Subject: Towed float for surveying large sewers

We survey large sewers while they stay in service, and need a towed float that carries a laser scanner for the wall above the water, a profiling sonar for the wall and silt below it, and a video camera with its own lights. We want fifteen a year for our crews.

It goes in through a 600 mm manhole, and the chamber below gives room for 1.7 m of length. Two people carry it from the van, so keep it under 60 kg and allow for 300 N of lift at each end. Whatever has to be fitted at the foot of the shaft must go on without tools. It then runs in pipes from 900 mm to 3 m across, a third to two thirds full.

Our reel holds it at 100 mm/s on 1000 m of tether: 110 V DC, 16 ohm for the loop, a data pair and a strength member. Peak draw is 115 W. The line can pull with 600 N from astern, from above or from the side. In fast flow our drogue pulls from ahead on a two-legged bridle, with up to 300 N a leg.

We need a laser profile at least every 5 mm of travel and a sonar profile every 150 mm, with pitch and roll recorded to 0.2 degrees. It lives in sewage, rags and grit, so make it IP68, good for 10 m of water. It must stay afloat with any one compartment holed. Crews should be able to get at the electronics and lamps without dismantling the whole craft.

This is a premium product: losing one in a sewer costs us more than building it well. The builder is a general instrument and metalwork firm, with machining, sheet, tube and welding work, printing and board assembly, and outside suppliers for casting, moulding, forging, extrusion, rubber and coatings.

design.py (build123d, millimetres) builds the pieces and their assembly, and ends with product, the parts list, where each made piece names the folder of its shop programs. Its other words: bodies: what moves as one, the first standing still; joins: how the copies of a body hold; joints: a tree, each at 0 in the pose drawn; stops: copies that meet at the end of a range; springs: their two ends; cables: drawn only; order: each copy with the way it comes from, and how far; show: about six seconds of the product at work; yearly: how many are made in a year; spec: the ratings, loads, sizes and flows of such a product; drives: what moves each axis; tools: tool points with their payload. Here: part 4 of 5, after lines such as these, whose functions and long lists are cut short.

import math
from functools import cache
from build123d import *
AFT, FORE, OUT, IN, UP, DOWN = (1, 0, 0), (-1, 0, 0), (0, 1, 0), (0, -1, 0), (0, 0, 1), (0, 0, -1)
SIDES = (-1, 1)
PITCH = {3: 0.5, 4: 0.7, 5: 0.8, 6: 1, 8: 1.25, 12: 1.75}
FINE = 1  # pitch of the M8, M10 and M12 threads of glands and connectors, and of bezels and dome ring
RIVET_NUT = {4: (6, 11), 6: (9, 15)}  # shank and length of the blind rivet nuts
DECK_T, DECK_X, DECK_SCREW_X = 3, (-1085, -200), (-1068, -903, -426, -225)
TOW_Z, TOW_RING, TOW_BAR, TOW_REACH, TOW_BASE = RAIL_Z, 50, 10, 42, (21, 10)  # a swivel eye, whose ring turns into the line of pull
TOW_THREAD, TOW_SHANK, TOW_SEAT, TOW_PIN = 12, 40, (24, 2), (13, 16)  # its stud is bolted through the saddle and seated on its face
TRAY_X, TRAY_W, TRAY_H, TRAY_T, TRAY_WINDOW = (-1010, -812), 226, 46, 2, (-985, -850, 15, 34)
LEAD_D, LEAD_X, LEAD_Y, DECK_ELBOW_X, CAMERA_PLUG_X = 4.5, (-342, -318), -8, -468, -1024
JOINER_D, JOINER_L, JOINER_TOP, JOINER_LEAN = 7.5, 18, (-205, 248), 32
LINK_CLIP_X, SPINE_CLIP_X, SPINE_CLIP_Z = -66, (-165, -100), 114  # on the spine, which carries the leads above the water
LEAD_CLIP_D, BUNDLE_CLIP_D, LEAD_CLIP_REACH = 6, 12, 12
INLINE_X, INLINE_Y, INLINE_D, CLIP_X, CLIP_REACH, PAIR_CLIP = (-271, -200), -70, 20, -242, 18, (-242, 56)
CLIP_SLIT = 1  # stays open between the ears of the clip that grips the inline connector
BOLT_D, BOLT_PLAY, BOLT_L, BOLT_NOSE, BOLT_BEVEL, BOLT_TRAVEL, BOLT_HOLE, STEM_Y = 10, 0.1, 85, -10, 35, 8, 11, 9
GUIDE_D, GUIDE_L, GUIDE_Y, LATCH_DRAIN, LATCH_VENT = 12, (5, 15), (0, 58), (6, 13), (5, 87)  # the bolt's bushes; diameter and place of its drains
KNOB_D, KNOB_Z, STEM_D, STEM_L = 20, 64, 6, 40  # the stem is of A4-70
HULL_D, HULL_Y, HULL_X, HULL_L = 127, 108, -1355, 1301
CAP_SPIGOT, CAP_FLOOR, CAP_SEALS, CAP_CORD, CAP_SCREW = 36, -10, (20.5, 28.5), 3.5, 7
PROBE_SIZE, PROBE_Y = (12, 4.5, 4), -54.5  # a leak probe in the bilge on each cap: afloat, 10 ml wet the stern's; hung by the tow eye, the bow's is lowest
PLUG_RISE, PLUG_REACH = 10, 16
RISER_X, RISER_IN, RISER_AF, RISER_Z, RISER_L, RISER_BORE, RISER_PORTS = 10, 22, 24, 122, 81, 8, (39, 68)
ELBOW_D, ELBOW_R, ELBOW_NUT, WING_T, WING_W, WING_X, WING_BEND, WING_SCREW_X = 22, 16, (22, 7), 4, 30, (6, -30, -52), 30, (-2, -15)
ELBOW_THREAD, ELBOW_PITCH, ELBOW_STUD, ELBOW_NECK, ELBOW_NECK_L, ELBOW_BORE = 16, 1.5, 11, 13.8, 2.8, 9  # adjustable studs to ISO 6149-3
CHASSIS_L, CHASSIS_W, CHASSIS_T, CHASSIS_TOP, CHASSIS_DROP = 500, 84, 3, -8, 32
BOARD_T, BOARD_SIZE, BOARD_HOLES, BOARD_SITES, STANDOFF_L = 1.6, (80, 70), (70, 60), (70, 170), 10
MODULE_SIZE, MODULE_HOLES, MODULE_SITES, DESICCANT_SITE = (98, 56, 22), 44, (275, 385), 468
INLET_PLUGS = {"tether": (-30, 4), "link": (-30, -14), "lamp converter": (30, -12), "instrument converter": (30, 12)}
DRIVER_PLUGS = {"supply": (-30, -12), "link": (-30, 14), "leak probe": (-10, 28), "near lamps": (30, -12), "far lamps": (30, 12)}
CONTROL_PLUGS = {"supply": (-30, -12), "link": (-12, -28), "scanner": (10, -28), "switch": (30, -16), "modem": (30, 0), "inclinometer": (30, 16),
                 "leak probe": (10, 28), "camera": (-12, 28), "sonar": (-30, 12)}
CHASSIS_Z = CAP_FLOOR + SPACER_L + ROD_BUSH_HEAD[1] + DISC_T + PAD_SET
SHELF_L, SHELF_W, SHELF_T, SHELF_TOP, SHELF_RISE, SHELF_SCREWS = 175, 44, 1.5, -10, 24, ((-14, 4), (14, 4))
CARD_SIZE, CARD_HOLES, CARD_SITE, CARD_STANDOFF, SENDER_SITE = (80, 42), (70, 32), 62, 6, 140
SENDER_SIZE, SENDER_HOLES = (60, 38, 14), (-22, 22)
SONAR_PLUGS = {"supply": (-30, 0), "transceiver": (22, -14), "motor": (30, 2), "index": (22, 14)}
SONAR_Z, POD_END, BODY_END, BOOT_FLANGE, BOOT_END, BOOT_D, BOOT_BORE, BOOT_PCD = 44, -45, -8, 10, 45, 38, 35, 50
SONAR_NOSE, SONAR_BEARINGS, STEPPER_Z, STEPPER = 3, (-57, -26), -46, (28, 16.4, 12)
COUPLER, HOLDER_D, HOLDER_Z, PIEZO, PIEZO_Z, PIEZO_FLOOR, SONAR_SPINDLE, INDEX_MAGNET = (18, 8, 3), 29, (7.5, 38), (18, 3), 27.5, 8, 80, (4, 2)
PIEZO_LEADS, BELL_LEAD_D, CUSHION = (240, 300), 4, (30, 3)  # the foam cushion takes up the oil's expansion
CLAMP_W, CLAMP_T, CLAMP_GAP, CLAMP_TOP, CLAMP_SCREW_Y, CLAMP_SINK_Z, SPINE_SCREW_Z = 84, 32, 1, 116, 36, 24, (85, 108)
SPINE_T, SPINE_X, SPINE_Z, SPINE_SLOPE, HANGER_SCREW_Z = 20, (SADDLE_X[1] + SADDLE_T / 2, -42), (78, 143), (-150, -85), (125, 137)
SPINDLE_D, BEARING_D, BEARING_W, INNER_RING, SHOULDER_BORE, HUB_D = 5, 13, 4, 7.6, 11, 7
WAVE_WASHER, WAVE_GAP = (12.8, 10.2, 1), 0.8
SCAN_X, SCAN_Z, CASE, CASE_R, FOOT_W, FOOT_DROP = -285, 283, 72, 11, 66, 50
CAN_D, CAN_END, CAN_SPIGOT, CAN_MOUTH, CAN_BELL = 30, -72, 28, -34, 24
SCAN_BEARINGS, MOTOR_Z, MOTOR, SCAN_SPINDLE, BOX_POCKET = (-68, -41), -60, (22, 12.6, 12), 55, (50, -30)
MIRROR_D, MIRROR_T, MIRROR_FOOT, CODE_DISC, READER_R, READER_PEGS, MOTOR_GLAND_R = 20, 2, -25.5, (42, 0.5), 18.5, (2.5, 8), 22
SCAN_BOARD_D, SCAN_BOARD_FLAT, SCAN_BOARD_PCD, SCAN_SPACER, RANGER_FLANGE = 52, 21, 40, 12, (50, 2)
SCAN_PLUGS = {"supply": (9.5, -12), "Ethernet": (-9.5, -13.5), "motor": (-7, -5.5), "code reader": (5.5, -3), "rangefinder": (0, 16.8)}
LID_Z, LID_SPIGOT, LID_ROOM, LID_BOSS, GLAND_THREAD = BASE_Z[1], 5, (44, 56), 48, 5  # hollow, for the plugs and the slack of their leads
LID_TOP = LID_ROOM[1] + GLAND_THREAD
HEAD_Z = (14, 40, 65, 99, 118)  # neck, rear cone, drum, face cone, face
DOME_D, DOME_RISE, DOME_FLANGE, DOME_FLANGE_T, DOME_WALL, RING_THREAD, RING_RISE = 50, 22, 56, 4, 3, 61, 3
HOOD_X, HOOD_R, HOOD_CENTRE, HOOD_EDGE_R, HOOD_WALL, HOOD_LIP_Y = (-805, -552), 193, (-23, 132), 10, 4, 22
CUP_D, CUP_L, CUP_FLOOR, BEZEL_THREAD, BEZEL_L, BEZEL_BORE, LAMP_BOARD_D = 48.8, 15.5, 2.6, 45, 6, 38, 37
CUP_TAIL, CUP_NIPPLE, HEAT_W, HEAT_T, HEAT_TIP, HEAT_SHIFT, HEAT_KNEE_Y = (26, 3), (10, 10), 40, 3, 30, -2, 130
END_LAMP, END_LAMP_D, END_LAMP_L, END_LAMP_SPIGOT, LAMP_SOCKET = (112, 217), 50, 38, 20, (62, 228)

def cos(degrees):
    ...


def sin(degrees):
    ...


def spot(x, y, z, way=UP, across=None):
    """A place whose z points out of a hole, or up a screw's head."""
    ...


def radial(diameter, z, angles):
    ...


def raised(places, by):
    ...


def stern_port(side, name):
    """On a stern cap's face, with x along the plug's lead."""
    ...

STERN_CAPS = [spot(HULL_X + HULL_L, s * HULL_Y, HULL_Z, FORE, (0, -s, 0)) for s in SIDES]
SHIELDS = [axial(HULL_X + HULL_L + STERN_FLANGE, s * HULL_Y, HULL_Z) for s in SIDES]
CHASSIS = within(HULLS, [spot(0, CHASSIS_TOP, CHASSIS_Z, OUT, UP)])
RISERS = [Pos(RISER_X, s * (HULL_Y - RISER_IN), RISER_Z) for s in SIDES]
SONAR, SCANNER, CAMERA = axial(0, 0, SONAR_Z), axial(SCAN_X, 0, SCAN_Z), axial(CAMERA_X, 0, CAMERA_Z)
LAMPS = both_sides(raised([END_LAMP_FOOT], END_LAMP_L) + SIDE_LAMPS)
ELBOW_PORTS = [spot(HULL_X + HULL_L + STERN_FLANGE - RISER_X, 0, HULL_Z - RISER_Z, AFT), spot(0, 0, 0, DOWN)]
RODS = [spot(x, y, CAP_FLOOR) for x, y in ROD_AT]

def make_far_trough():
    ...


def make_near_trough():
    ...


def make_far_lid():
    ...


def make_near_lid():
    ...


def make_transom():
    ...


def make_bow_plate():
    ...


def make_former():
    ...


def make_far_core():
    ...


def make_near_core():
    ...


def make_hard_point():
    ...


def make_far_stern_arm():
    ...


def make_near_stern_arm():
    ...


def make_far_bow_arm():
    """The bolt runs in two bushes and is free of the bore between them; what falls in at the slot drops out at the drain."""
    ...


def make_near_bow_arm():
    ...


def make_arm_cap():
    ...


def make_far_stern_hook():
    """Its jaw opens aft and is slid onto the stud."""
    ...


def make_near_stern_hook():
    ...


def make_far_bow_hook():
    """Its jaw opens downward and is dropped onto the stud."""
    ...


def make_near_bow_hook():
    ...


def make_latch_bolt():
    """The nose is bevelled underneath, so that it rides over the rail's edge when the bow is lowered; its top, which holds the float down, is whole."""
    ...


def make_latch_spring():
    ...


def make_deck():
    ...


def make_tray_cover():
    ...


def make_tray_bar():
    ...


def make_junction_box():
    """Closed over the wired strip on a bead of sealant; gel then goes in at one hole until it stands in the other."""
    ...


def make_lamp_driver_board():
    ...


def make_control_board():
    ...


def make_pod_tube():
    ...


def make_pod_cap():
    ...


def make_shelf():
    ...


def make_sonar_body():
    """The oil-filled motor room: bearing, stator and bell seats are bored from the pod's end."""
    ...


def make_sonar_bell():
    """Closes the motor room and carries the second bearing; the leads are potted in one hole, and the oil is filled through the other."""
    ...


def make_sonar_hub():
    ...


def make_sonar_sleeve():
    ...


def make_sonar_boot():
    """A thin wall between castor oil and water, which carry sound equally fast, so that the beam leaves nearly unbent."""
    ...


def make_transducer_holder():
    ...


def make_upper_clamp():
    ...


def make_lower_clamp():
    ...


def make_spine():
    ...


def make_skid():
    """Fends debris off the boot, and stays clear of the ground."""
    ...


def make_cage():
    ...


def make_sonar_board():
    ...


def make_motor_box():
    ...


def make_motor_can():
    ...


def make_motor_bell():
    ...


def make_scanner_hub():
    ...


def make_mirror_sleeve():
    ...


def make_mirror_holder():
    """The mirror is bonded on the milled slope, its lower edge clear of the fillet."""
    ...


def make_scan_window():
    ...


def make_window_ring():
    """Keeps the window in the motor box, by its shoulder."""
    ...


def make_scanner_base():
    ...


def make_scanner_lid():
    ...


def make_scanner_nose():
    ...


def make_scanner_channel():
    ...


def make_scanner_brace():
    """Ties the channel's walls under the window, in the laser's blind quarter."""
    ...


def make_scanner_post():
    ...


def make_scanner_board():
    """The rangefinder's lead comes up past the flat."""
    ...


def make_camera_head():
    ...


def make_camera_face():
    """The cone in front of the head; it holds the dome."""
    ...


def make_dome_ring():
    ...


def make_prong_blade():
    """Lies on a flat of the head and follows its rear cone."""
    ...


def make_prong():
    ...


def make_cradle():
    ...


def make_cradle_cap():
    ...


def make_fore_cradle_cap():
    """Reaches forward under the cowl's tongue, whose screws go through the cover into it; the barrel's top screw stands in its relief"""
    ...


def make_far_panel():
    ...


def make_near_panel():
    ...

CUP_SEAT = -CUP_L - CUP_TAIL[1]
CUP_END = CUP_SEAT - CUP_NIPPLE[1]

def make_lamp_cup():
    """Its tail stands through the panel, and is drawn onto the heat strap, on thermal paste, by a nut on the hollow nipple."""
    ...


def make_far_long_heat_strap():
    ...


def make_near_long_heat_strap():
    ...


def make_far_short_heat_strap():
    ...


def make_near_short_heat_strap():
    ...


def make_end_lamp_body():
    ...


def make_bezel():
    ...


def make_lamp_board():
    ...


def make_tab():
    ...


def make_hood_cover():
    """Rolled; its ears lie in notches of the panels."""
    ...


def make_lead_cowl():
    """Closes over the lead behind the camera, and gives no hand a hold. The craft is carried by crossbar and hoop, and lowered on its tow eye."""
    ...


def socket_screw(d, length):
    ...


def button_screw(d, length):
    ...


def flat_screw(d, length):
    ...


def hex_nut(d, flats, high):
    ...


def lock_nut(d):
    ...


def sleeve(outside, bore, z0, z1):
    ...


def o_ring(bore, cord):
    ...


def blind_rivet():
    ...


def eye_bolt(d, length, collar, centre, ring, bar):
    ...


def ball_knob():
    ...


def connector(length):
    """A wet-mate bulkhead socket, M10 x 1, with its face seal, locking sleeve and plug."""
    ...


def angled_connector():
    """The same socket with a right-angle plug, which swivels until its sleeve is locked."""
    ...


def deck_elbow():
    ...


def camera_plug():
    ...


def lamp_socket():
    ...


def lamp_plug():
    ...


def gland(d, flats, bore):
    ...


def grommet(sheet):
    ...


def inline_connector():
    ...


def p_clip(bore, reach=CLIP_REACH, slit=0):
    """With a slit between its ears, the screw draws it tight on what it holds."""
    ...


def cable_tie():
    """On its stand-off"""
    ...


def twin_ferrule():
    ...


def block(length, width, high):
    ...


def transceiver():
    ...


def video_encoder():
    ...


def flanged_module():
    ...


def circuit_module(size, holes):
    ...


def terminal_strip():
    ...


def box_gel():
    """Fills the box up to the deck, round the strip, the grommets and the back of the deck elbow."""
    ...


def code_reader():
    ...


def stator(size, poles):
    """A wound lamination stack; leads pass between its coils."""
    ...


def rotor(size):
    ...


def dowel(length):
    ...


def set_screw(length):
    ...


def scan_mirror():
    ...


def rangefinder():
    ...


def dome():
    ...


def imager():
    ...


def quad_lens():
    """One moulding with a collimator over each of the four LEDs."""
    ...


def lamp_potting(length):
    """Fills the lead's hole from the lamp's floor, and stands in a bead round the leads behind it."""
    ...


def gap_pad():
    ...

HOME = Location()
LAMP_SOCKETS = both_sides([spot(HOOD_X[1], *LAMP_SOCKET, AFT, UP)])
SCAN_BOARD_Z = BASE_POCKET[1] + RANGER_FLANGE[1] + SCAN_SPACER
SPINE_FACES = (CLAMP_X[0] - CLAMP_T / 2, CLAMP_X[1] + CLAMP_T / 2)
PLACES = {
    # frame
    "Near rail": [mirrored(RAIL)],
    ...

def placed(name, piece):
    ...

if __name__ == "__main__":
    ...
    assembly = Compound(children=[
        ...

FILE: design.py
        *placed("Lamp driver board", make_lamp_driver_board()),  # Lamp driver board
        *placed("Control board", make_control_board()),  # Control board
        *placed("Ethernet switch", circuit_module(BOARD_SIZE, BOARD_HOLES)),  # Ethernet switch
        *placed("Board screw", button_screw(3, 6)),  # Board screw
        *placed("Lamp converter", flanged_module()),  # Lamp converter
        *placed("Instrument converter", flanged_module()),  # Instrument converter
        *placed("Tether modem", flanged_module()),  # Tether modem
        *placed("Inclinometer", flanged_module()),  # Inclinometer
        *placed("Module screw", button_screw(3, 8)),  # Module screw
        *placed("Desiccant", block(44, 60, 14)),  # Desiccant
        *placed("Leak probe", block(*PROBE_SIZE)),  # Leak probe
        *placed("Sonar pod", make_pod_tube()),  # Sonar pod
        *placed("Camera barrel", make_pod_tube()),  # Camera barrel
        *placed("Sonar cap", make_pod_cap()),  # Sonar cap
        *placed("Camera cap", make_pod_cap()),  # Camera cap
        *placed("Pod seal", o_ring(51, 2)),  # Pod seal
        *placed("Pod screw", button_screw(3, 8)),  # Pod screw
        *placed("Sonar plug", angled_connector()),  # Sonar plug
        *placed("Pod connector", connector(10)),  # Pod connector
        *placed("Shelf", make_shelf()),  # Shelf
        *placed("Shelf screw", socket_screw(3, 8)),  # Shelf screw
        *placed("Card standoff", sleeve(4.2, 3, 0, CARD_STANDOFF)),  # Card standoff
        *placed("Card screw", button_screw(3, 6)),  # Card screw
        *placed("Sonar board", make_sonar_board()),  # Sonar board
        *placed("Transceiver screw", button_screw(3, 6)),  # Transceiver screw
        *placed("Sonar transceiver", transceiver()),  # Sonar transceiver
        *placed("Sonar body", make_sonar_body()),  # Sonar body
        *placed("Sonar bell", make_sonar_bell()),  # Sonar bell
        *placed("Bell seal", o_ring(27, 1.5)),  # Bell seal
        *placed("Bell screw", socket_screw(3, 10)),  # Bell screw
        *placed("Bell potting", sleeve(BELL_LEAD_D - 0.04, 0, -12, 0)),  # Bell potting
        *placed("Filler screw", button_screw(4, 6)),  # Filler screw
        *placed("Oil cushion", sleeve(CUSHION[0], 0, -CUSHION[1], 0)),  # Oil cushion
        *placed("Stepper stator", stator(STEPPER, 8)),  # Stepper stator
        *placed("Stepper rotor", rotor(STEPPER)),  # Stepper rotor
        *placed("Sonar spindle", dowel(SONAR_SPINDLE)),  # Sonar spindle
        *placed("Sonar hub", make_sonar_hub()),  # Sonar hub
        *placed("Sonar sleeve", make_sonar_sleeve()),  # Sonar sleeve
        *placed("Bearing outer ring", sleeve(BEARING_D, INNER_RING + 0.1, 0, BEARING_W)),  # Bearing outer ring
        *placed("Bearing inner ring", sleeve(INNER_RING, SPINDLE_D, 0, BEARING_W)),  # Bearing inner ring
        *placed("Wave washer", sleeve(*WAVE_WASHER[:2], -WAVE_WASHER[2] / 2, WAVE_WASHER[2] / 2)),  # Wave washer
        *placed("Coupler stator", sleeve(COUPLER[0] - 0.05, COUPLER[1], 0, COUPLER[2])),  # Coupler stator
        *placed("Coupler rotor", sleeve(COUPLER[0] - 0.05, COUPLER[1], -COUPLER[2], 0)),  # Coupler rotor
        *placed("Transducer holder", make_transducer_holder()),  # Transducer holder
        *placed("Holder screw", set_screw(10)),  # Holder screw
        *placed("Transducer", sleeve(PIEZO[0] - 0.2, 0, 0, PIEZO[1])),  # Transducer
        *placed("Index magnet", sleeve(INDEX_MAGNET[0], 0, 0, INDEX_MAGNET[1])),  # Index magnet
        *placed("Index switch", sleeve(3, 0, -10.5, 2.5)),  # Index switch
        *placed("Sonar boot", make_sonar_boot()),  # Sonar boot
        *placed("Boot seal", o_ring(32, 1.5)),  # Boot seal

        *placed("Boot screw", socket_screw(3, 20)),  # Boot screw
        *placed("Cage", make_cage()),  # Cage
        *placed("Spine", make_spine()),  # Spine
        *placed("Hanger screw", socket_screw(5, 30)),  # Hanger screw
        *placed("Upper clamp", make_upper_clamp()),  # Upper clamp
        *placed("Lower clamp", make_lower_clamp()),  # Lower clamp
        *placed("Clamp screw", socket_screw(5, 30)),  # Clamp screw
        *placed("Spine screw", socket_screw(5, 45)),  # Spine screw
        *placed("Skid", make_skid()),  # Skid
        *placed("Skid screw", flat_screw(4, 10)),  # Skid screw
        *placed("Bundle clip", p_clip(BUNDLE_CLIP_D, LEAD_CLIP_REACH)),  # Bundle clip
        *placed("Lead clip", p_clip(LEAD_CLIP_D, LEAD_CLIP_REACH)),  # Lead clip
        *placed("Lead clip screw", button_screw(4, 10)),  # Lead clip screw
        *placed("Deck", make_deck()),  # Deck
        *placed("Deck screw", flat_screw(4, 12)),  # Deck screw
        *placed("Junction box", make_junction_box()),  # Junction box
        *placed("Box screw", flat_screw(4, 16)),  # Box screw
        *placed("Terminal strip", terminal_strip()),  # Terminal strip
        *placed("Box gel", box_gel()),  # Box gel
        *placed("Deck grommet", grommet(DECK_T)),  # Deck grommet
        *placed("Deck elbow", deck_elbow()),  # Deck elbow
        *placed("Camera plug", camera_plug()),  # Camera plug
        *placed("Socket nut", hex_nut(10, 16, 5)),  # Socket nut
        *placed("Inline connector", inline_connector()),  # Inline connector
        *placed("Lead connector", sleeve(JOINER_D, LEAD_D, 0, JOINER_L)),  # Lead connector
        *placed("Large clip", p_clip(INLINE_D, slit=CLIP_SLIT)),  # Large clip
        *placed("Small clip", p_clip(14)),  # Small clip
        *placed("Cable tie", cable_tie()),  # Cable tie
        *placed("Twin ferrule", twin_ferrule()),  # Twin ferrule
        *placed("Clip screw", button_screw(4, 12)),  # Clip screw
        *placed("Clip nut", lock_nut(4)),  # Clip nut
        *placed("Tray bar", make_tray_bar()),  # Tray bar
        *placed("Tray cover", make_tray_cover()),  # Tray cover
        *placed("Tray screw", button_screw(3, 8)),  # Tray screw
        *placed("Tray grommet", grommet(TRAY_T)),  # Tray grommet
        *placed("Video encoder", video_encoder()),  # Video encoder
        *placed("Encoder screw", button_screw(4, 12)),  # Encoder screw
        *placed("Encoder nut", lock_nut(4)),  # Encoder nut
        *placed("Foot screw", socket_screw(5, 12)),  # Foot screw
        *placed("Scanner post", make_scanner_post()),  # Scanner post
        *placed("Scanner channel", make_scanner_channel()),  # Scanner channel
        *placed("Post screw", button_screw(5, 12)),  # Post screw
        *placed("Channel screw", button_screw(4, 10)),  # Channel screw
        *placed("Scanner brace", make_scanner_brace()),  # Scanner brace
        *placed("Brace screw", button_screw(4, 10)),  # Brace screw
        *placed("Motor box", make_motor_box()),  # Motor box
        *placed("Motor can", make_motor_can()),  # Motor can
        *placed("Motor bell", make_motor_bell()),  # Motor bell
        *placed("Lead bush", sleeve(2.45, 1.6, SCAN_BEARINGS[1] - CAN_MOUTH, 0)),  # Lead bush
        *placed("Mirror stator", stator(MOTOR, 9)),  # Mirror stator
        *placed("Mirror rotor", rotor(MOTOR)),  # Mirror rotor
        *placed("Mirror spindle", dowel(SCAN_SPINDLE)),  # Mirror spindle
        *placed("Scanner hub", make_scanner_hub()),  # Scanner hub
        *placed("Mirror sleeve", make_mirror_sleeve()),  # Mirror sleeve
        *placed("Mirror holder", make_mirror_holder()),  # Mirror holder
        *placed("Mirror screw", set_screw(4)),  # Mirror screw
        *placed("Mirror", scan_mirror()),  # Mirror
        *placed("Code disc", sleeve(CODE_DISC[0], SPINDLE_D + 0.04, -CODE_DISC[1], 0)),  # Code disc
        *placed("Code reader", code_reader()),  # Code reader
        *placed("Scan window", make_scan_window()),  # Scan window
        *placed("Window seal", o_ring(51, 1.5)),  # Window seal
        *placed("Small window seal", o_ring(42, 1.5)),  # Small window seal
        *placed("Window ring", make_window_ring()),  # Window ring
        *placed("Window screw", button_screw(3, 6)),  # Window screw
        *placed("Scanner base", make_scanner_base()),  # Scanner base
        *placed("Rangefinder", rangefinder()),  # Rangefinder
        *placed("Scanner spacer", sleeve(5, 3.2, 0, SCAN_SPACER)),  # Scanner spacer
        *placed("Scanner board", make_scanner_board()),  # Scanner board
        *placed("Scanner board screw", button_screw(3, 20)),  # Scanner board screw
        *placed("Lid seal", o_ring(51, 1.5)),  # Lid seal
        *placed("Scanner lid", make_scanner_lid()),  # Scanner lid
        *placed("Gland", gland(8, 10.5, 5)),  # Gland
        *placed("Motor gland", gland(6, 8, 3.2)),  # Motor gland
        *placed("Scanner nose", make_scanner_nose()),  # Scanner nose
        *placed("Nose screw", socket_screw(3, 16)),  # Nose screw
        *placed("Image processor", circuit_module(CARD_SIZE, CARD_HOLES)),  # Image processor
        *placed("Camera head", make_camera_head()),  # Camera head
        *placed("Face seal", o_ring(58, 2)),  # Face seal
        *placed("Face screw", socket_screw(3, 10)),  # Face screw
        *placed("Camera face", make_camera_face()),  # Camera face
        *placed("Imager", imager()),  # Imager
        *placed("Imager screw", socket_screw(3, 10)),  # Imager screw
        *placed("Dome", dome()),  # Dome
        *placed("Dome seal", o_ring(55, 2)),  # Dome seal
        *placed("Dome ring", make_dome_ring()),  # Dome ring
        *placed("Prong blade", make_prong_blade()),  # Prong blade
        *placed("Prong", make_prong()),  # Prong
        *placed("Blade screw", button_screw(3, 8)),  # Blade screw
        *placed("Cradle", make_cradle()),  # Cradle
        *placed("Fore cradle cap", make_fore_cradle_cap()),  # Fore cradle cap
        *placed("Cradle cap", make_cradle_cap()),  # Cradle cap
        *placed("Cradle screw", socket_screw(4, 25)),  # Cradle screw
        *placed("Near panel", make_near_panel()),  # Near panel
        *placed("Far panel", make_far_panel()),  # Far panel
        *placed("Tab insert", sleeve(6, 5, -10, 0)),  # Tab insert
        *placed("Tab", make_tab()),  # Tab
        *placed("Upper tab screw", button_screw(5, 12)),  # Upper tab screw
        *placed("Lower tab screw", button_screw(6, 16)),  # Lower tab screw
        *placed("Lamp cup", make_lamp_cup()),  # Lamp cup
        *placed("Near long heat strap", make_near_long_heat_strap()),  # Near long heat strap
        *placed("Far long heat strap", make_far_long_heat_strap()),  # Far long heat strap
        *placed("Near short heat strap", make_near_short_heat_strap()),  # Near short heat strap
        *placed("Far short heat strap", make_far_short_heat_strap()),  # Far short heat strap
        *placed("Cup nut", hex_nut(10, 16, 5)),  # Cup nut
        *placed("Gap pad", gap_pad()),  # Gap pad
        *placed("End lamp body", make_end_lamp_body()),  # End lamp body
        *placed("Lamp board", make_lamp_board()),  # Lamp board
        *placed("Lamp potting", lamp_potting(CUP_FLOOR - CUP_L - CUP_END)),  # Lamp potting
        *placed("End lamp potting", lamp_potting(END_LAMP_L + HOOD_WALL + 1 + CUP_FLOOR - CUP_L)),  # End lamp potting
        *placed("Lens", quad_lens()),  # Lens
        *placed("Lens seal", o_ring(40, 1.5)),  # Lens seal
        *placed("Bezel", make_bezel()),  # Bezel
        *placed("Lamp socket", lamp_socket()),  # Lamp socket
        *placed("Lamp plug", lamp_plug()),  # Lamp plug
        *placed("Hood cover", make_hood_cover()),  # Hood cover
        *placed("Cover screw", button_screw(4, 10)),  # Cover screw
        *placed("Lead cowl", make_lead_cowl()),  # Lead cowl
        *placed("Cowl screw", button_screw(5, 16)),  # Cowl screw
        *placed("Near trough", make_near_trough()),  # Near trough
        *placed("Far trough", make_far_trough()),  # Far trough
        *placed("Near lid", make_near_lid()),  # Near lid
        *placed("Far lid", make_far_lid()),  # Far lid
        *placed("Near core", make_near_core()),  # Near core
        *placed("Far core", make_far_core()),  # Far core
        *placed("Transom", make_transom()),  # Transom
        *placed("Former", make_former()),  # Former
        *placed("Bow plate", make_bow_plate()),  # Bow plate
        *placed("Lid rivet", blind_rivet()),  # Lid rivet
        *placed("Former rivet", blind_rivet()),  # Former rivet
        *placed("Hard point", make_hard_point()),  # Hard point
        *placed("Near bow arm", make_near_bow_arm()),  # Near bow arm
        *placed("Far bow arm", make_far_bow_arm()),  # Far bow arm
        *placed("Near stern arm", make_near_stern_arm()),  # Near stern arm
        *placed("Far stern arm", make_far_stern_arm()),  # Far stern arm
        *placed("Arm screw", socket_screw(6, 45)),  # Arm screw
        *placed("Arm cap", make_arm_cap()),  # Arm cap
        *placed("Arm cap screw", flat_screw(3, 10)),  # Arm cap screw
        *placed("Near bow hook", make_near_bow_hook()),  # Near bow hook
        *placed("Far bow hook", make_far_bow_hook()),  # Far bow hook
        *placed("Near stern hook", make_near_stern_hook()),  # Near stern hook
        *placed("Far stern hook", make_far_stern_hook()),  # Far stern hook
        *placed("Hook screw", flat_screw(4, 12)),  # Hook screw
        *placed("Eye bolt", eye_bolt(8, 12, 18, 23, 38, 8)),  # Eye bolt
        *placed("Latch bolt", make_latch_bolt()),  # Latch bolt
        *placed("Short latch bush", sleeve(GUIDE_D + 0.04, BOLT_D, 0, GUIDE_L[0])),  # Short latch bush
        *placed("Long latch bush", sleeve(GUIDE_D + 0.04, BOLT_D, 0, GUIDE_L[1])),  # Long latch bush
        *placed("Latch spring", make_latch_spring()),  # Latch spring
        *placed("Latch stem", sleeve(STEM_D, 0, -STEM_L, 0)),  # Latch stem
        *placed("Latch knob", ball_knob()),  # Latch knob
    ])


# ---------------------------------------------------------------- the product

T6, H32, SS, TUBE, FREE = "aluminium 6061-T6", "aluminium 5052-H32", "stainless steel 316", "stainless steel 304", "stainless steel 303"
PURE = "aluminium 1050-H14"
STEEL, BLACK, DECK_BLACK, GLOSS, TEXTURED = "stainless steel", "#1c1e22 anodised", "#303236 anodised", "#1a1c22 paint", "#363739 paint"
BLUE, HULL_GREY, YELLOW = "#2f93cf anodised", "#55585c anodised", "#f0b400 plastic"


def made(folder, material, finish, **more):
    return {"folder": folder, "material": material, "finish": finish, **more}


def bought(name, finish=STEEL, grams=None, **more):
    return {"bought": name, "finish": finish, **({"grams": grams} if grams else {}), **more}


def thread(male, d, start, end, pitch=None):
    return {"male": male, "d": d, "pitch": pitch or PITCH[d], "from": [0, 0, start], "to": [0, 0, end]}


def tapped_at(places, d, depth):
    return [{**thread(False, d, 0, 0), "from": tuple(mouth.position), "to": tuple(end.position)} for mouth, end in zip(places, raised(places, -depth))]


ELBOW_THREADS = [{**thread(True, ELBOW_THREAD, 0, 0, ELBOW_PITCH), "from": tuple(start.position), "to": tuple(end.position)}
                 for start, end in zip(raised(ELBOW_PORTS, ELBOW_NUT[1] + 1), raised(ELBOW_PORTS, -ELBOW_STUD))]
CONNECTOR_THREAD, CUP_THREAD = [thread(True, 10, 0, -10, FINE)], [thread(False, BEZEL_THREAD, 0, 1.5 - BEZEL_L, FINE)]
SWIVEL_EYE = "swivel eye bolt M12 x 40, duplex stainless steel, WLL 500 kg in every direction"
PATCH = " with thread lock patch"  # DIN 267-28, on screws that clamp too little metal to stay tight by their stretch
ANGLED_PLUG = "wet-mate bulkhead connector M10 x 1 x 10, 8 pins 5 A 300 V, with right-angle plug"

PIECES = {
    "Near rail": made("near_rail", T6, BLACK),
    "Far rail": made("far_rail", T6, BLACK),
    "Saddle": made("saddle", T6, BLACK),
    "Crossbar": made("crossbar", T6, BLACK),
    "Crossbar bush": made("crossbar_bush", T6, "aluminium"),
    "Small rivet nut": bought("blind rivet nut M4 x 11, thin head", STEEL, 1, threads=[thread(False, 4, 0, -RIVET_NUT[4][1])]),
    "Large rivet nut": bought("blind rivet nut M6 x 15, thin head", STEEL, 4, threads=[thread(False, 6, 0, -RIVET_NUT[6][1])]),
    "Spare screw": bought("ISO7380 M4x10" + PATCH),
    "Blanking screw": bought("ISO7380 M3x6"),
    "Crossbar washer": bought("ISO7089 M6"),
    "Crossbar screw": bought("ISO4762 M6x40"),
    "Stud": made("stud", SS, STEEL),
    "Stud washer": bought("ISO7089 M6"),
    "Stud screw": bought("ISO4762 M6x55"),
    "Hull strap": made("hull_strap", SS, "dark grey paint"),
    "Strap liner": bought("self-adhesive EPDM strip 30 x 1", "black rubber", 7, material="rubber EPDM"),
    "Strap washer": bought("ISO7089 M8"),
    "Strap bolt": bought("ISO4762 M8x70"),
    "Strap nut": bought("self-clinching nut M6 for stainless sheet, hardened A286 stainless steel", STEEL, 2, threads=[thread(False, 6, 4, -0.9)]),
    "Strap screw": bought("ISO4762 M6x45"),
    "Tow stud": bought(SWIVEL_EYE, STEEL, 75, threads=[thread(True, TOW_THREAD, 0, -TOW_SHANK)]),
    "Tow eye": bought(SWIVEL_EYE, STEEL, 95),
    "Tow washer": bought("ISO7089 M12"),
    "Tow nut": bought("ISO7040 M12"),
    "Bow foot": made("bow_foot", "acetal (POM)", "black plastic"),
    "Bow foot screw": bought("ISO4762 M5x50"),
    "Bow foot washer": bought("ISO7089 M5"),
    "Bow foot nut": bought("ISO7040 M5"),
    "Guard": made("guard", TUBE, GLOSS),
    "Hoop": made("hoop", TUBE, GLOSS),
    "Gusset": made("gusset", TUBE, GLOSS),
    "Hoop bush": made("hoop_bush", TUBE, GLOSS),
    "Guard washer": bought("large washer 6.4 x 18 x 1.6, ISO 7093, 316", STEEL, 3),
    "Guard screw": bought("ISO4762 M6x40"),
    "Lock pin": bought("ball-lock pin 6 x 22 with button head and ring", "dark grey plastic", 22, material=SS),
    "Hull tube": made("hull_tube", T6, HULL_GREY),
    "Seal collar": made("seal_collar", T6, HULL_GREY),
    "Bow cap": made("bow_cap", T6, HULL_GREY, threads=tapped_at(RODS, 5, 9.2)),
    "Near stern cap": made("near_stern_cap", T6, BLACK),
    "Far stern cap": made("far_stern_cap", T6, BLACK),
    "Hull seal": bought("ORING 112x3.5", "black rubber", material="rubber NBR"),
    "Cap screw": bought("ISO7380 M4x8"),
    "Cap wing": made("cap_wing", SS, STEEL),
    "Wing screw": bought("ISO7380 M5x12"),
    "Elbow": bought("90 degree elbow with two adjustable studs M16 x 1.5, ISO 6149-3, 316", STEEL, 115, threads=ELBOW_THREADS),
    "Elbow nut": bought("lock nut M16 x 1.5 with back-up washer, ISO 6149-3, 316", STEEL, 12, threads=[thread(False, ELBOW_THREAD, 0, ELBOW_NUT[1], ELBOW_PITCH)]),
    "Elbow seal": bought("ORING 13.3x2.2", "black rubber", material="rubber NBR"),
    "Riser": made("riser", SS, STEEL),
    "Purge valve": bought("purge valve M12 x 1 with sealed cap, 316", STEEL, 24, threads=[thread(True, 12, 0, -5, FINE)]),
    "Riser connector": bought("wet-mate bulkhead connector M10 x 1 x 6, 8 pins 5 A 300 V, with plug", STEEL, 25, threads=[thread(True, 10, 0, -6, FINE)]),
    "Stern connector": bought(ANGLED_PLUG, "black rubber", 30, threads=CONNECTOR_THREAD, material=SS),
    "Plug shield": made("plug_shield", "PA12", "black plastic"),
    "Shield screw": bought("ISO7380 M4x25"),
    "Tray rod": bought("ROD M5x600"),
    "Rod spacer": made("rod_spacer", T6, "aluminium"),
    "Rod bush": made("rod_bush", T6, "aluminium"),
    "Rod sleeve": made("rod_sleeve", T6, "aluminium"),
    "Tray disc": made("tray_disc", "acetal (POM)", "black plastic"),
    "Shock pad": made("shock_pad", "rubber EPDM", "black rubber"),
    "Chassis": made("chassis", H32, "aluminium"),
    "Rod nut": bought("ISO7040 M5"),
    "Board standoff": bought("STANDOFF M3x10"),
    "Module nut": bought("CLINCH M3"),
    "Inlet board": made("inlet_board", "FR4", "green plastic"),
    "Lamp driver board": made("lamp_driver_board", "FR4", "green plastic"),
    "Control board": made("control_board", "FR4", "green plastic"),
    "Ethernet switch": bought("5-port Ethernet switch board with serial server, 12 V 2 W", "green plastic", 45),
    "Board screw": bought("ISO7380 M3x6"),
    "Lamp converter": bought("isolated DC-DC converter 43-160 V to 15 V 75 W, chassis mount", "aluminium", 220),
    "Instrument converter": bought("isolated DC-DC converter 43-160 V to 12 V 50 W, chassis mount", "aluminium", 220),
    "Tether modem": bought("two-wire VDSL Ethernet extender, 12 V 4 W", "black plastic", 140),
    "Inclinometer": bought("two-axis inclinometer 0.1 degree, RS-485, 12 V 0.5 W", "aluminium", 150),
    "Module screw": bought("ISO7380 M3x8"),
    "Desiccant": bought("silica gel cartridge 30 g, self-adhesive", "white plastic", 35),
    "Leak probe": bought("leak probe, self-adhesive, 5 V 1 mA", "white plastic", 2),
    "Sonar pod": made("pod_tube", T6, BLUE),
    "Camera barrel": made("pod_tube", T6, "aluminium"),
    "Sonar cap": made("pod_cap", T6, BLUE),
    "Camera cap": made("pod_cap", T6, "aluminium"),
    "Pod seal": bought("ORING 51x2", "black rubber", material="rubber NBR"),
    "Pod screw": bought("ISO7380 M3x8"),
    "Sonar plug": bought(ANGLED_PLUG, "black rubber", 30, threads=CONNECTOR_THREAD, material=SS),
    "Pod connector": bought("wet-mate bulkhead connector M10 x 1 x 10, 8 pins 5 A 300 V, with plug", "black rubber", 25, threads=CONNECTOR_THREAD, material=SS),
    "Shelf": made("shelf", H32, "aluminium"),
    "Shelf screw": bought("ISO4762 M3x8"),
    "Card standoff": bought("STANDOFF M3x6"),
    "Card screw": bought("ISO7380 M3x6"),
    "Sonar board": made("sonar_board", "FR4", "green plastic"),
    "Transceiver screw": bought("ISO7380 M3x6"),
    "Sonar transceiver": bought("2 MHz echo sounder transceiver module, RS-485, 12 V 2 W", "aluminium", 60,
        threads=tapped_at([spot(x, 0, 0, DOWN) for x in SENDER_HOLES], 3, 6)),
    "Sonar body": made("sonar_body", T6, BLUE),
    "Sonar bell": made("sonar_bell", T6, BLUE),
    "Bell seal": bought("ORING 27x1.5", "black rubber", material="rubber NBR"),
    "Bell screw": bought("ISO4762 M3x10"),
    "Bell potting": bought("epoxy potting compound", "black plastic", 0.2, material="resin"),
    "Filler screw": bought("self-sealing button screw M4 x 6, O-ring under the head", STEEL, 1, threads=[thread(True, 4, 0, -6)]),
    "Oil cushion": bought("closed-cell nitrile foam disc 30 x 3, self-adhesive", "black foam", 0.4, material="foam"),
    "Stepper stator": bought("frameless hybrid stepper motor 28 mm, 0.9 degree, 12 V 0.5 A, 0.04 N m", "copper", 38),
    "Stepper rotor": bought("frameless hybrid stepper motor 28 mm, 0.9 degree, 12 V 0.5 A, 0.04 N m", "steel", 14),
    "Sonar spindle": bought("ISO2338 5x80"),
    "Sonar hub": made("sonar_hub", FREE, STEEL),
    "Sonar sleeve": made("sonar_sleeve", FREE, STEEL),
    "Bearing outer ring": bought("BEARING 695"),
    "Bearing inner ring": bought("BEARING 695"),
    "Wave washer": bought("bearing preload wave washer 12.8 x 10.2 x 0.15, 10 N", STEEL, 0.1, flexible=True),
    "Coupler stator": bought("rotary transformer 18 mm, 2 MHz", "dark grey plastic", 3),
    "Coupler rotor": bought("rotary transformer 18 mm, 2 MHz", "dark grey plastic", 3),
    "Transducer holder": made("transducer_holder", "PVC", "dark grey plastic"),
    "Holder screw": bought("ISO4026 M3x10"),
    "Transducer": bought("piezo transducer disc 18 mm, 2 MHz, backed", "brass", 5),
    "Index magnet": bought("MAGNET 4x2"),
    "Index switch": bought("Hall switch, 3 mm barrel, 5 V 5 mA", "black plastic", 0.2),
    "Sonar boot": made("sonar_boot", "PVC", "#d9404f plastic"),
    "Boot seal": bought("ORING 32x1.5", "black rubber", material="rubber NBR"),
    "Boot screw": bought("ISO4762 M3x20"),
    "Cage": made("cage", SS, STEEL),
    "Spine": made("spine", T6, BLUE),
    "Hanger screw": bought("ISO4762 M5x30"),
    "Upper clamp": made("upper_clamp", T6, BLUE),
    "Lower clamp": made("lower_clamp", T6, BLUE),
    "Clamp screw": bought("ISO4762 M5x30"),
    "Spine screw": bought("ISO4762 M5x45"),
    "Skid": made("skid", SS, STEEL),
    "Skid screw": bought("ISO10642 M4x10"),
    "Bundle clip": bought("P-clip 12 mm, 316, rubber lined", "black rubber", 7, material=SS),
    "Lead clip": bought("P-clip 6 mm, 316, rubber lined", "black rubber", 5, material=SS),
    "Lead clip screw": bought("ISO7380 M4x10"),
    "Deck": made("deck", H32, DECK_BLACK),
    "Deck screw": bought("ISO10642 M4x12"),
    "Junction box": made("junction_box", "PVC", "black plastic"),
    "Box screw": bought("ISO10642 M4x16"),
    "Terminal strip": bought("terminal strip, 8 ways, 10 A", "white plastic", 25),
    "Box gel": bought("re-enterable polyurethane potting gel, IP68", "clear", 300, material="resin"),
    "Deck grommet": bought("grommet 4 x 8 for 3 mm sheet, tight on a 4.5 mm lead", "black rubber", 1, material="rubber EPDM"),
    "Deck elbow": bought("right-angle bulkhead connector M10 x 1, two moulded leads, 8 pins 5 A, IP68, with face seal", "black rubber", 30,
        threads=[thread(True, 10, 0, -10, FINE)], material="PA6"),
    "Camera plug": bought("angled feed-through connector M10 x 1, 8 pins 5 A, moulded", YELLOW, 35, threads=[thread(True, 10, 0, -10, FINE)]),
    "Socket nut": bought("ISO4035 M10x1"),
    "Inline connector": bought("wet-mate inline connector pair, 4 pins 10 A", "black plastic", 45),
    "Lead connector": bought("miniature inline connector pair, 4 pins 3 A, IP68, moulded on its lead", "white plastic", 2),
    "Large clip": bought("P-clip 20 mm, nylon", "black plastic", 3),
    "Small clip": bought("P-clip 14 mm, nylon", "black plastic", 2),
    "Cable tie": bought("cable tie 3.6 x 100 on a self-adhesive stand-off", "black plastic", 0.3),
    "Twin ferrule": bought("twin ferrule for two 5 mm leads, 316", STEEL, 9),
    "Clip screw": bought("ISO7380 M4x12"),
    "Clip nut": bought("ISO10511 M4"),
    "Tray bar": made("tray_bar", T6, BLACK),
    "Tray cover": made("tray_cover", H32, DECK_BLACK),
    "Tray screw": bought("ISO7380 M3x8" + PATCH),
    "Tray grommet": bought("grommet 4 x 8 for 2 mm sheet, tight on a 4.5 mm lead", "black rubber", 1, material="rubber EPDM"),
    "Video encoder": bought("HD video encoder, potted IP68, 12 V 4 W", "black plastic", 210),
    "Encoder screw": bought("ISO7380 M4x12"),
    "Encoder nut": bought("ISO10511 M4"),
    "Foot screw": bought("ISO4762 M5x12" + PATCH),
    "Scanner post": made("scanner_post", T6, BLACK),
    "Scanner channel": made("scanner_channel", H32, BLACK),
    "Post screw": bought("ISO7380 M5x12" + PATCH),
    "Channel screw": bought("ISO7380 M4x10" + PATCH),
    "Scanner brace": made("scanner_brace", T6, BLACK),
    "Brace screw": bought("ISO7380 M4x10" + PATCH),
    "Motor box": made("motor_box", T6, DECK_BLACK),
    "Motor can": made("motor_can", T6, BLACK),
    "Motor bell": made("motor_bell", T6, "aluminium"),
    "Lead bush": bought("nylon bush 2.5 x 1.6 x 7", "white plastic", 0.1),
    "Mirror stator": bought("frameless brushless motor 22 mm, 12 V 0.5 A, 5 mN m at 2400 rpm", "copper", 20),
    "Mirror rotor": bought("frameless brushless motor 22 mm, 12 V 0.5 A, 5 mN m at 2400 rpm", "steel", 7),
    "Mirror spindle": bought("ISO2338 5x55"),
    "Scanner hub": made("scanner_hub", FREE, STEEL),
    "Mirror sleeve": made("mirror_sleeve", FREE, STEEL),
    "Mirror holder": made("mirror_holder", T6, BLACK),
    "Mirror screw": bought("ISO4026 M3x4"),
    "Mirror": bought("elliptical front-surface mirror 20 x 28 x 2", "chrome", 2, material="glass"),
    "Code disc": bought("reflective optical encoder kit, 1024 lines, 5 V 30 mA", STEEL, 4),
    "Code reader": bought("reflective optical encoder kit, 1024 lines, 5 V 30 mA", "green plastic", 1),
    "Scan window": made("scan_window", "acrylic", "#4a1420 clear"),
    "Window seal": bought("ORING 51x1.5", "black rubber", material="rubber NBR"),
    "Small window seal": bought("ORING 42x1.5", "black rubber", material="rubber NBR"),
    "Window ring": made("window_ring", H32, BLACK),
    "Window screw": bought("ISO7380 M3x6"),
    "Scanner base": made("scanner_base", T6, BLACK),
    "Rangefinder": bought("coaxial time-of-flight laser rangefinder module, 905 nm class 1, Ethernet, 12 V 2 W", "black plastic", 40),
    "Scanner spacer": bought("brass spacer 5 x 3.2 x 12", "brass", 1),
    "Scanner board": made("scanner_board", "FR4", "green plastic"),
    "Scanner board screw": bought("ISO7380 M3x20"),
    "Lid seal": bought("ORING 51x1.5", "black rubber", material="rubber NBR"),
    "Scanner lid": made("scanner_lid", T6, BLACK),
    "Gland": bought("cable gland M8 x 1 x 5, IP68, for 3 to 5 mm", "black plastic", 3, threads=[thread(True, 8, 0, -GLAND_THREAD, FINE)]),
    "Motor gland": bought("cable gland M6 x 1 x 5, IP68, for 2 to 3.2 mm", "black plastic", 2, threads=[thread(True, 6, 0, -GLAND_THREAD)]),
    "Scanner nose": made("scanner_nose", "PA12", "#333335 plastic"),
    "Nose screw": bought("ISO4762 M3x16"),
    "Image processor": bought("image processor board with digital pan and tilt, 12 V 3 W", "green plastic", 25),
    "Camera head": made("camera_head", T6, "nickel"),
    "Face seal": bought("ORING 58x2", "black rubber", material="rubber NBR"),
    "Face screw": bought("ISO4762 M3x10"),
    "Camera face": made("camera_face", T6, "nickel", threads=[thread(False, RING_THREAD, HEAD_Z[4], HEAD_Z[4] - BEZEL_L + 1.5, FINE)]),
    "Imager": bought("HD imager with 185 degree fisheye lens, 5 V 1 W", "black plastic", 85),
    "Imager screw": bought("ISO4762 M3x10"),
    "Dome": bought("flanged optical dome 50 mm", "clear", 28, material="acrylic"),
    "Dome seal": bought("ORING 55x2", "black rubber", material="rubber NBR"),
    "Dome ring": made("dome_ring", "acetal (POM)", "black plastic", threads=[thread(True, RING_THREAD, HEAD_Z[4] + RING_RISE, HEAD_Z[4] - BEZEL_L + 2.3, FINE)]),
    "Prong blade": made("prong_blade", SS, STEEL),
    "Prong": made("prong", SS, STEEL),
    "Blade screw": bought("ISO7380 M3x8"),
    "Cradle": made("cradle", T6, BLACK),
    "Fore cradle cap": made("fore_cradle_cap", T6, BLACK),
    "Cradle cap": made("cradle_cap", T6, BLACK),
    "Cradle screw": bought("ISO4762 M4x25"),
    "Near panel": made("near_panel", "PA12", "#5a5856 plastic"),
    "Far panel": made("far_panel", "PA12", "#5a5856 plastic"),
    "Tab insert": bought("INSERT M5x10"),
    "Tab": made("tab", H32, BLACK),
    "Upper tab screw": bought("ISO7380 M5x12"),
    "Lower tab screw": bought("ISO7380 M6x16"),
    "Lamp cup": made("lamp_cup", T6, "aluminium", threads=CUP_THREAD + [thread(True, CUP_NIPPLE[0], CUP_SEAT - HEAT_T / 2, CUP_END, FINE)]),
    "Near long heat strap": made("near_long_heat_strap", PURE, "aluminium"),
    "Far long heat strap": made("far_long_heat_strap", PURE, "aluminium"),
    "Near short heat strap": made("near_short_heat_strap", PURE, "aluminium"),
    "Far short heat strap": made("far_short_heat_strap", PURE, "aluminium"),
    "Cup nut": bought("ISO4035 M10x1"),
    "Gap pad": bought("thermal gap pad 205 x 26 x 2, 3 W/m K, self-adhesive", "grey rubber", 30, material="silicone"),
    "End lamp body": made("end_lamp_body", T6, BLACK, threads=CUP_THREAD),
    "Lamp board": made("lamp_board", "FR4", "white plastic"),
    "Lamp potting": bought("epoxy potting compound", "black plastic", 0.5, material="resin"),
    "End lamp potting": bought("epoxy potting compound", "black plastic", 1, material="resin"),
    "Lens": bought("four-LED collimator lens 40.6 mm, with two locating pegs", "clear", 7, material="acrylic"),
    "Lens seal": bought("ORING 40x1.5", "black rubber", material="rubber NBR"),
    "Bezel": made("bezel", T6, DECK_BLACK, threads=[thread(True, BEZEL_THREAD, 0, 2.3 - BEZEL_L, FINE)]),
    "Lamp socket": bought("bulkhead socket M10 x 1, 4 pins 5 A, IP68, its back potted on flying leads", STEEL, 28,
        threads=[thread(True, 10, 0, -12, FINE), thread(False, 10, 24, 16, FINE)]),
    "Lamp plug": bought("moulded Y plug M10 x 1, 4 pins 5 A, IP68", YELLOW, 22, threads=[thread(True, 10, 0, -7, FINE)]),
    "Hood cover": made("hood_cover", H32, DECK_BLACK),
    "Cover screw": bought("ISO7380 M4x10"),
    "Lead cowl": made("lead_cowl", "PA12", "#333335 plastic"),
    "Cowl screw": bought("ISO7380 M5x16"),
    "Near trough": made("near_trough", H32, TEXTURED),
    "Far trough": made("far_trough", H32, TEXTURED),
    "Near lid": made("near_lid", H32, TEXTURED),
    "Far lid": made("far_lid", H32, TEXTURED),
    "Near core": made("near_core", "foam", "white foam"),
    "Far core": made("far_core", "foam", "white foam"),
    "Transom": made("transom", H32, TEXTURED),
    "Former": made("former", H32, "aluminium"),
    "Bow plate": made("bow_plate", H32, TEXTURED),
    "Lid rivet": bought("closed-end blind rivet 4.8 x 8.5, dome head", TEXTURED, material=H32, set=True),
    "Former rivet": bought("closed-end blind rivet 4.8 x 8.5, dome head", TEXTURED, material=H32, set=True),
    "Hard point": made("hard_point", T6, "aluminium"),
    "Near bow arm": made("near_bow_arm", T6, DECK_BLACK),
    "Far bow arm": made("far_bow_arm", T6, DECK_BLACK),
    "Near stern arm": made("near_stern_arm", T6, DECK_BLACK),
    "Far stern arm": made("far_stern_arm", T6, DECK_BLACK),
    "Arm screw": bought("ISO4762 M6x45"),
    "Arm cap": made("arm_cap", H32, DECK_BLACK),
    "Arm cap screw": bought("ISO10642 M3x10"),
    "Near bow hook": made("near_bow_hook", SS, STEEL),
    "Far bow hook": made("far_bow_hook", SS, STEEL),
    "Near stern hook": made("near_stern_hook", SS, "blackened steel"),
    "Far stern hook": made("far_stern_hook", SS, "blackened steel"),
    "Hook screw": bought("ISO10642 M4x12"),
    "Eye bolt": bought("shoulder eye bolt M8 x 12, eye 22, 316, WLL 140 kg", STEEL, 55, threads=[thread(True, 8, 0, -12)]),
    "Latch bolt": made("latch_bolt", SS, STEEL, threads=tapped_at(radial(BOLT_D, STEM_Y, (0,)), STEM_D, BOLT_D)),
    "Short latch bush": bought("polymer plain bearing 10 x 12 x 5, dry running", "white plastic", 0.3, material="acetal (POM)"),
    "Long latch bush": bought("polymer plain bearing 10 x 12 x 15, dry running", "white plastic", 0.8, material="acetal (POM)"),
    "Latch spring": made("latch_spring", "stainless steel 304", STEEL),
    "Latch stem": bought("ROD M6x40"),
    "Latch knob": bought("ball knob DIN 319 20 M6", "dark grey plastic", 6, threads=[thread(False, STEM_D, -8, 2)]),
}


def copies(name, share=0, of=1):
    """The names of a piece's copies, or of one of several equal shares of them; the near side's come first."""
    count = len(PLACES[name]) // of
    return [f"{name}-{k + 1}" for k in range(share * count, (share + 1) * count)]


def side_copies(names, side):
    return [copy for name in names for copy in (copies(name, side, 2) if name in PLACES else copies(f"{SIDE_NAMES[side]} {name}"))]


def place_of(copy):
    name, _, number = copy.rpartition("-")
    return PLACES[name][int(number) - 1]


SIDE_NAMES = ("Near", "Far")
FLOAT_PIECES = ("trough", "lid", "core", "Transom", "Former", "Bow plate", "Lid rivet", "Former rivet", "Hard point", "bow arm", "stern arm", "Arm screw",
                "Arm cap", "Arm cap screw", "bow hook", "stern hook", "Hook screw", "Eye bolt", "Latch spring", "Short latch bush", "Long latch bush")
BODIES = {
    "frame": ["Deck-1"],
    "tow ring": ["Tow eye-1"],
    "sonar rotor": ["Sonar spindle-1", "Sonar hub-1", "Stepper rotor-1", "Transducer holder-1", "Holder screw-1", "Transducer-1", "Coupler rotor-1",
        "Index magnet-1", "Sonar sleeve-1", *copies("Bearing inner ring", 0, 2)],
    "mirror rotor": ["Mirror spindle-1", "Scanner hub-1", "Mirror rotor-1", "Mirror holder-1", "Mirror screw-1", "Mirror-1", "Code disc-1",
        "Mirror sleeve-1", *copies("Bearing inner ring", 1, 2)],
    **{f"{name.lower()} float": side_copies(FLOAT_PIECES, k) for k, name in enumerate(SIDE_NAMES)},
    **{f"{name.lower()} bolt": side_copies(("Latch bolt", "Latch stem", "Latch knob"), k) for k, name in enumerate(SIDE_NAMES)},
}

# A float comes off when its bow is raised about the stern stud and it is drawn forward, at most until the bow hook meets the crossbar.
# The lift is what frees the bow jaw, and has no stop; after JAW_DEPTH the stern jaw is free too, and the float is taken away by hand
FLOAT_LIFT, JAW_DEPTH, FLOAT_DRAW = 1.9, 36, 71.5
DRAW_WAY = (-cos(FLOAT_LIFT), 0, sin(FLOAT_LIFT))
JOINTS = [
    {"name": "laser sweep", "type": "hinge", "on": "frame", "moves": "mirror rotor", "at": [SCAN_X, 0, SCAN_Z], "axis": AFT},
    {"name": "sonar sweep", "type": "hinge", "on": "frame", "moves": "sonar rotor", "at": [0, 0, SONAR_Z], "axis": AFT},
    {"name": "tow swivel", "type": "hinge", "on": "frame", "moves": "tow ring", "at": [SPINE_X[0] + TOW_BASE[1], 0, TOW_Z], "axis": AFT, "holds_by": "load"},
]
for k, (side, s) in enumerate(zip(("near", "far"), SIDES)):
    JOINTS += [
        {"name": f"{side} mount", "type": "turn-slide", "on": "frame", "moves": f"{side} float", "at": tuple(PLACES["Stud"][2 * k + 1].position),
         "axis": DRAW_WAY, "about": OUT, "range": {"slide": [0, FLOAT_DRAW], "turn": [0, FLOAT_LIFT]},
         "after": {f"{side} latch": BOLT_TRAVEL, f"{side} mount.turn": FLOAT_LIFT}},
        {"name": f"{side} latch", "type": "slide", "on": f"{side} float", "moves": f"{side} bolt", "at": tuple(PLACES["Latch bolt"][k].position),
         "axis": [0, s, 0], "range": [0, BOLT_TRAVEL]},
    ]


def each(name, hosts, kind):
    """Joins a piece's copies, in equal shares, to the hosts."""
    return [[copy, host, kind] for k, host in enumerate(hosts) for copy in copies(name, k, len(hosts))]


def pair_of(name):
    return [f"{side} {name}-1" for side in SIDE_NAMES]


LAMP_BODIES = [copy for k in (0, 1) for copy in side_copies(("End lamp body", "Lamp cup"), k)]
CRADLE_CAPS, HULL_CAPS = ["Fore cradle cap-1", "Cradle cap-1"], [cap for pair in zip(copies("Bow cap"), pair_of("stern cap")) for cap in pair]
JOINS = [
    # TIG welds
    ["Hoop-1", "Guard-1", "weld"], *each("Hoop bush", ["Hoop-1"], "weld"), *each("Gusset", ["Guard-1"], "weld"),
    *each("Prong", copies("Prong blade"), "weld"),
    *each("Transom", pair_of("trough"), "weld"), *each("Bow plate", pair_of("trough"), "weld"),
    # the collars' seams lie outboard of the straps, and are sized for half the yield of T6, which is all that welding leaves: 4 MPa of 115
    *each("Seal collar", copies("Hull tube"), "weld"),
    # bushes, in reamed seats
    *each("Short latch bush", pair_of("bow arm"), "press"), *each("Long latch bush", pair_of("bow arm"), "press"),
    # nuts and inserts, set in thin walls
    *each("Small rivet nut", pair_of("rail"), "crimp"), *each("Large rivet nut", pair_of("rail"), "crimp"),
    *each("Strap nut", copies("Hull strap"), "press"), *each("Tab insert", pair_of("panel"), "press"),
    *each("Board standoff", copies("Chassis"), "press"), *each("Module nut", copies("Chassis"), "press"), *each("Card standoff", copies("Shelf"), "press"),
    # split clamps, a clip, and the balls of the lock pins, which are only stowed in the guard
    *[join for half in ("Upper clamp", "Lower clamp") for join in each(half, ["Sonar pod-1", "Sonar body-1"], "clamp")],

    *each("Cradle", ["Camera barrel-1"], "clamp"), *[[cap, "Camera barrel-1", "clamp"] for cap in CRADLE_CAPS],
    ["Inline connector-1", "Large clip-1", "clamp"], *each("Lock pin", ["Guard-1"], "snap"),
    # retaining compound
    ["Sonar hub-1", "Sonar spindle-1", "glue"], ["Stepper stator-1", "Sonar body-1", "glue"], ["Stepper rotor-1", "Sonar hub-1", "glue"],
    ["Scanner hub-1", "Mirror spindle-1", "glue"], ["Mirror stator-1", "Motor can-1", "glue"], ["Mirror rotor-1", "Scanner hub-1", "glue"],
    ["Motor bell-1", "Motor can-1", "glue"], ["Motor can-1", "Motor box-1", "glue"],
    # thread locker and sealant; the other screws in metal that come without a patch get a medium locker too, which also keeps stainless off aluminium
    *each("Latch stem", copies("Latch bolt"), "glue"), *each("Latch knob", copies("Latch stem"), "glue"), ["Mirror screw-1", "Mirror holder-1", "glue"],
    # epoxy
    ["Coupler stator-1", "Sonar body-1", "glue"], ["Index switch-1", "Sonar body-1", "glue"], ["Cage-1", "Sonar boot-1", "glue"],
    *[[copy, "Transducer holder-1", "glue"] for copy in ("Coupler rotor-1", "Transducer-1", "Index magnet-1", "Holder screw-1")],
    ["Code disc-1", "Mirror holder-1", "glue"], ["Mirror-1", "Mirror holder-1", "glue"], ["Code reader-1", "Motor box-1", "glue"],
    ["Lead bush-1", "Motor bell-1", "glue"], *each("Lamp cup", pair_of("panel"), "glue"), *each("End lamp body", pair_of("panel"), "glue"),
    *each("Hard point", pair_of("lid"), "glue"), ["Terminal strip-1", "Deck-1", "glue"],
    # thermal tape, which lets go when a lamp's board is changed through its bezel
    *each("Lamp board", LAMP_BODIES, "glue"),
    # potting, poured round the leads
    ["Bell potting-1", "Sonar bell-1", "glue"], ["Box gel-1", "Junction box-1", "glue"],
    *each("Lamp potting", copies("Lamp cup"), "glue"), *each("End lamp potting", copies("End lamp body"), "glue"),
    # polyurethane sealant, which also closes the floats' laps and ends
    ["Junction box-1", "Deck-1", "glue"],
    *[[copy, trough, "glue"] for name in ("core", "lid") for copy, trough in zip(pair_of(name), pair_of("trough"))],
    # self-adhesive
    *each("Desiccant", copies("Chassis"), "glue"), *each("Leak probe", HULL_CAPS, "glue"), *each("Cable tie", ["Deck-1"], "glue"), *each("Gap pad", ["Deck-1"], "glue"),
    *each("Strap liner", copies("Hull strap"), "glue"), ["Oil cushion-1", "Sonar boot-1", "glue"],
]


# ---------------------------------------------------------------- cables

def cable(d, finish, frame, *corners, body="frame"):
    """A cable that is laid along corners, each rounded as widely as its neighbours allow."""
    where = [(frame * Pos(*p)).position for p in corners]
    runs = [b - a for a, b in zip(where, where[1:])]
    room = [run.length / (1 if k in (0, len(runs) - 1) else 2) for k, run in enumerate(runs)]
    through = [(where[0], runs[0])]
    for k, corner in enumerate(where[1:-1]):
        reach = min(room[k], room[k + 1], 8 * d)
        through += [(corner - runs[k].normalized() * reach, runs[k]), (corner + runs[k + 1].normalized() * reach, runs[k + 1])]
    through.append((where[-1], runs[-1]))
    through = [step for k, step in enumerate(through) if k == 0 or (step[0] - through[k - 1][0]).length > 0.5]
    return {"d": d, "finish": finish, "through": [[body, [round(v, 2) for v in p], [round(v, 3) for v in way.normalized()]] for p, way in through]}


def twin(d, frame, aside, *corners, body="frame"):
    """A red and a black core side by side."""
    return [cable(d, finish, frame * Pos(Vector(aside) * s * d / 2), *corners, body=body) for s, finish in zip(SIDES, (RED, RUBBER))]


def hop(d, finish, frame, start, end, height):
    """A lead that rises from one plug and drops onto another."""
    return cable(d, finish, frame, start, (*start[:2], height), (*end[:2], height), end)


def along_hull(finish, hull, start, lane, *end):
    """From a plug aft through the tray disc's window, with a loop that lets tray or stern cap come out; lane and end count from the chassis."""
    stern = HULL_L - CHASSIS_Z
    near, far = stern - 360, stern - 110
    return cable(2, finish, CHASSIS[hull], start, (*start[:2], 34), (CHASSIS_L + 40, start[1] / 2, 34), (far, lane, 46), (far, lane, 27), (near, lane, 27),
        (near, *end[0][1:]), *end)


def to_port(finish, hull, start, name, offset=0):
    x, y, z = (CHASSIS[hull].inverse() * STERN_CAPS[hull] * stern_port(SIDES[hull], name) * Pos(0, 0, -10)).position
    return along_hull(finish, hull, start, y + offset, (x, y + offset, z))


def to_riser(finish, hull, start, port, offset):
    """Through the elbow and up to a riser connector."""
    x, y, foot = RISERS[hull].position - CHASSIS[hull].position
    lane, top = y + offset, foot + RISER_PORTS[port]
    return along_hull(finish, hull, start, lane, (x, lane, -CHASSIS_TOP), (x, lane, top - 6), (x - 3, lane, top))


def to_probes(hull, plug):
    """A forked lead to the leak probes at both ends of a hull."""
    bilge, inset = PROBE_Y - CHASSIS_TOP, CAP_SPIGOT + PROBE_SIZE[2]
    bow, stern = inset - CHASSIS_Z, HULL_L - inset - CHASSIS_Z
    return [cable(1.5, GREEN, CHASSIS[hull], (bow, 0, bilge), (bow + 6, 0, bilge), (bow + 6, 0, 30), (0, 12, 30), (*plug[:2], 30), plug),
            along_hull(GREEN, hull, plug, 0, (stern, 0, bilge))]


def on_cap(side, *corners):
    """Corners over a stern cap's face, each inboard, up and aft of its middle."""
    return [tuple((SHIELDS[side] * Pos(-SIDES[side] * inboard, up, aft)).position) for inboard, up, aft in corners]


def link_half(side):
    """From the plug under a shield up the cap's face to the top of the spine."""
    s = SIDES[side]
    return [STERN_TIPS[side], *on_cap(side, (30, -45, 12), (48, -24, 13), (52, 22, 13)), (LINK_X, s * 28, LINK_Z)]


def along_spine(level):
    """Aft between the far hull and the sonar's clamps, through both clips; level: the upper or the lower of two leads."""
    y, z = (SPINE_T + BUNDLE_CLIP_D) / 2 + 1, SPINE_CLIP_Z - LEAD_CLIP_REACH + 2.6 * level
    return [(SPINE_FACES[0] - 15, 32, z + 6), (SPINE_X[0] + 5, 32, z + 6), (SPINE_CLIP_X[0] - 18, y, z), (SPINE_CLIP_X[1] + 22, y, z)]


def service_loop(d, finish, frame, start, turn_x, lanes, height, *end):
    """From a plug forward and back again, so that a pod's shelf comes right out of its tube with the lead on."""
    out, back = lanes
    return cable(d, finish, frame, start, (*start[:2], height), (turn_x, out, height), (turn_x, back, height), (SHELF_L - 15, back, height), *end)


def scanner_lead(port, plug, finish, d=2):
    """From a gland to its plug, with a turn of slack under the lid."""
    x, y = SCAN_PLUGS[plug]
    return cable(d, finish, SCANNER, (*port, LID_TOP + 9), (*port, LID_ROOM[1]), (*port, LID_ROOM[1] - 3), (port[0], 14, LID_ROOM[1] - 3), (x / 2, 14, LID_Z - 3), (x, y, LID_Z - 2),
        (x, y, SCAN_BOARD_Z + BOARD_T))


def lamp_chain(side):
    """One pair loops from the socket to the back of each lamp in turn."""
    lamps = LAMPS[11 * side:11 * side + 11]
    backs = [(lamps[0], -END_LAMP_L - HOOD_WALL - 1)] + [(lamp, CUP_END) for lamp in lamps[1:]]
    stops = [(LAMP_SOCKETS[side], -12, -22)] + [(lamp, CUP_FLOOR - CUP_L, back - 8) for lamp, back in backs]
    point = lambda place, z: tuple((place * Pos(0, 0, z)).position)
    return [core for (a, a_in, a_out), (b, b_in, b_out) in zip(stops, stops[1:])
            for core in twin(1.2, HOME, (0.7, 0.7, 0), point(a, a_in), point(a, a_out), point(b, b_out), point(b, b_in))]


# Supply. Mains, insulation monitor and the latching stop button are at the surface reel; the button cuts the tether, and with it motors and lamps.
#  110 V 2 A   floating DC: tether -> lower connector of the near riser -> inlet board (2 A fuse, surge diodes) -> both converters, which work down to 43 V.
#              1000 m of 2 x 2.5 mm2 are 16 ohm and pass 189 W at most; 92 V arrive at the running 102 W, and 89 V, 1.3 A at the peak of 115 W.
#              A short draws 6.9 A. The tether's data pair goes on by the link, and its strength member ends on the tow eye.
#   15 V 5 A   lamp converter -> lamp driver board (10 A plug, two PWM switches) -> near riser -> inline connector -> grey cable -> Y plugs -> 11 lamps a panel,
#              each with its own current sink, 0.145 A cold and 0.5 mA less for each K; the far Y plug loops one feed on to the junction box,
#              for an extra lamp
#   12 V 4 A   instrument converter -> link between the stern caps -> control board (10 A plug), which feeds switch, modem, inclinometer, camera, scanner and sonar
#    5 V       a regulator on each of the control, scanner and sonar boards
# Mirror motor (0.5 A, 1.5 A peak, on 3 A plugs) and code reader: scanner board, by the lead in the channel. The board is fed by the red lead, and passes
#   the rangefinder's Ethernet on to the blue; both go through the junction box and the black pair to the far riser.
# Sonar stepper (0.5 A a phase) and index switch: sonar board, through the bell's potted hole; transducer: transceiver, through the rotary transformer.
# Imager: image processor -> video encoder -> yellow deck plug -> far stern cap. Leak probes, four in parallel: control board. No axis has a brake.
RED, LEAD_BLUE, GREY, RUBBER, GREEN = "#d83040 rubber", "#2a8fe0 rubber", "#b4b8bc rubber", "#18181a rubber", "#3c9a50 rubber"
PLUG_Z, MODULE_Z, CARD_Z = STANDOFF_L - CHASSIS_T + BOARD_T, MODULE_SIZE[2], CARD_STANDOFF - SHELF_T + BOARD_T
INLET, DRIVER, CONTROL, SONAR_CARD = ({name: (site + x, y, z) for name, (x, y) in plugs.items()} for plugs, site, z in (
    (INLET_PLUGS, BOARD_SITES[0], PLUG_Z), (DRIVER_PLUGS, BOARD_SITES[1], PLUG_Z), (CONTROL_PLUGS, BOARD_SITES[0], PLUG_Z), (SONAR_PLUGS, CARD_SITE, CARD_Z)))
*STERN_TIPS, SONAR_TIP = [tuple((place * Pos(PLUG_REACH, 0, PLUG_RISE)).position) for place in PLACES["Stern connector"] + PLACES["Sonar plug"]]
LINK_X, LINK_Z = LINK_CLIP_X + LEAD_CLIP_REACH, CLAMP_TOP + LEAD_CLIP_D / 2 + 1
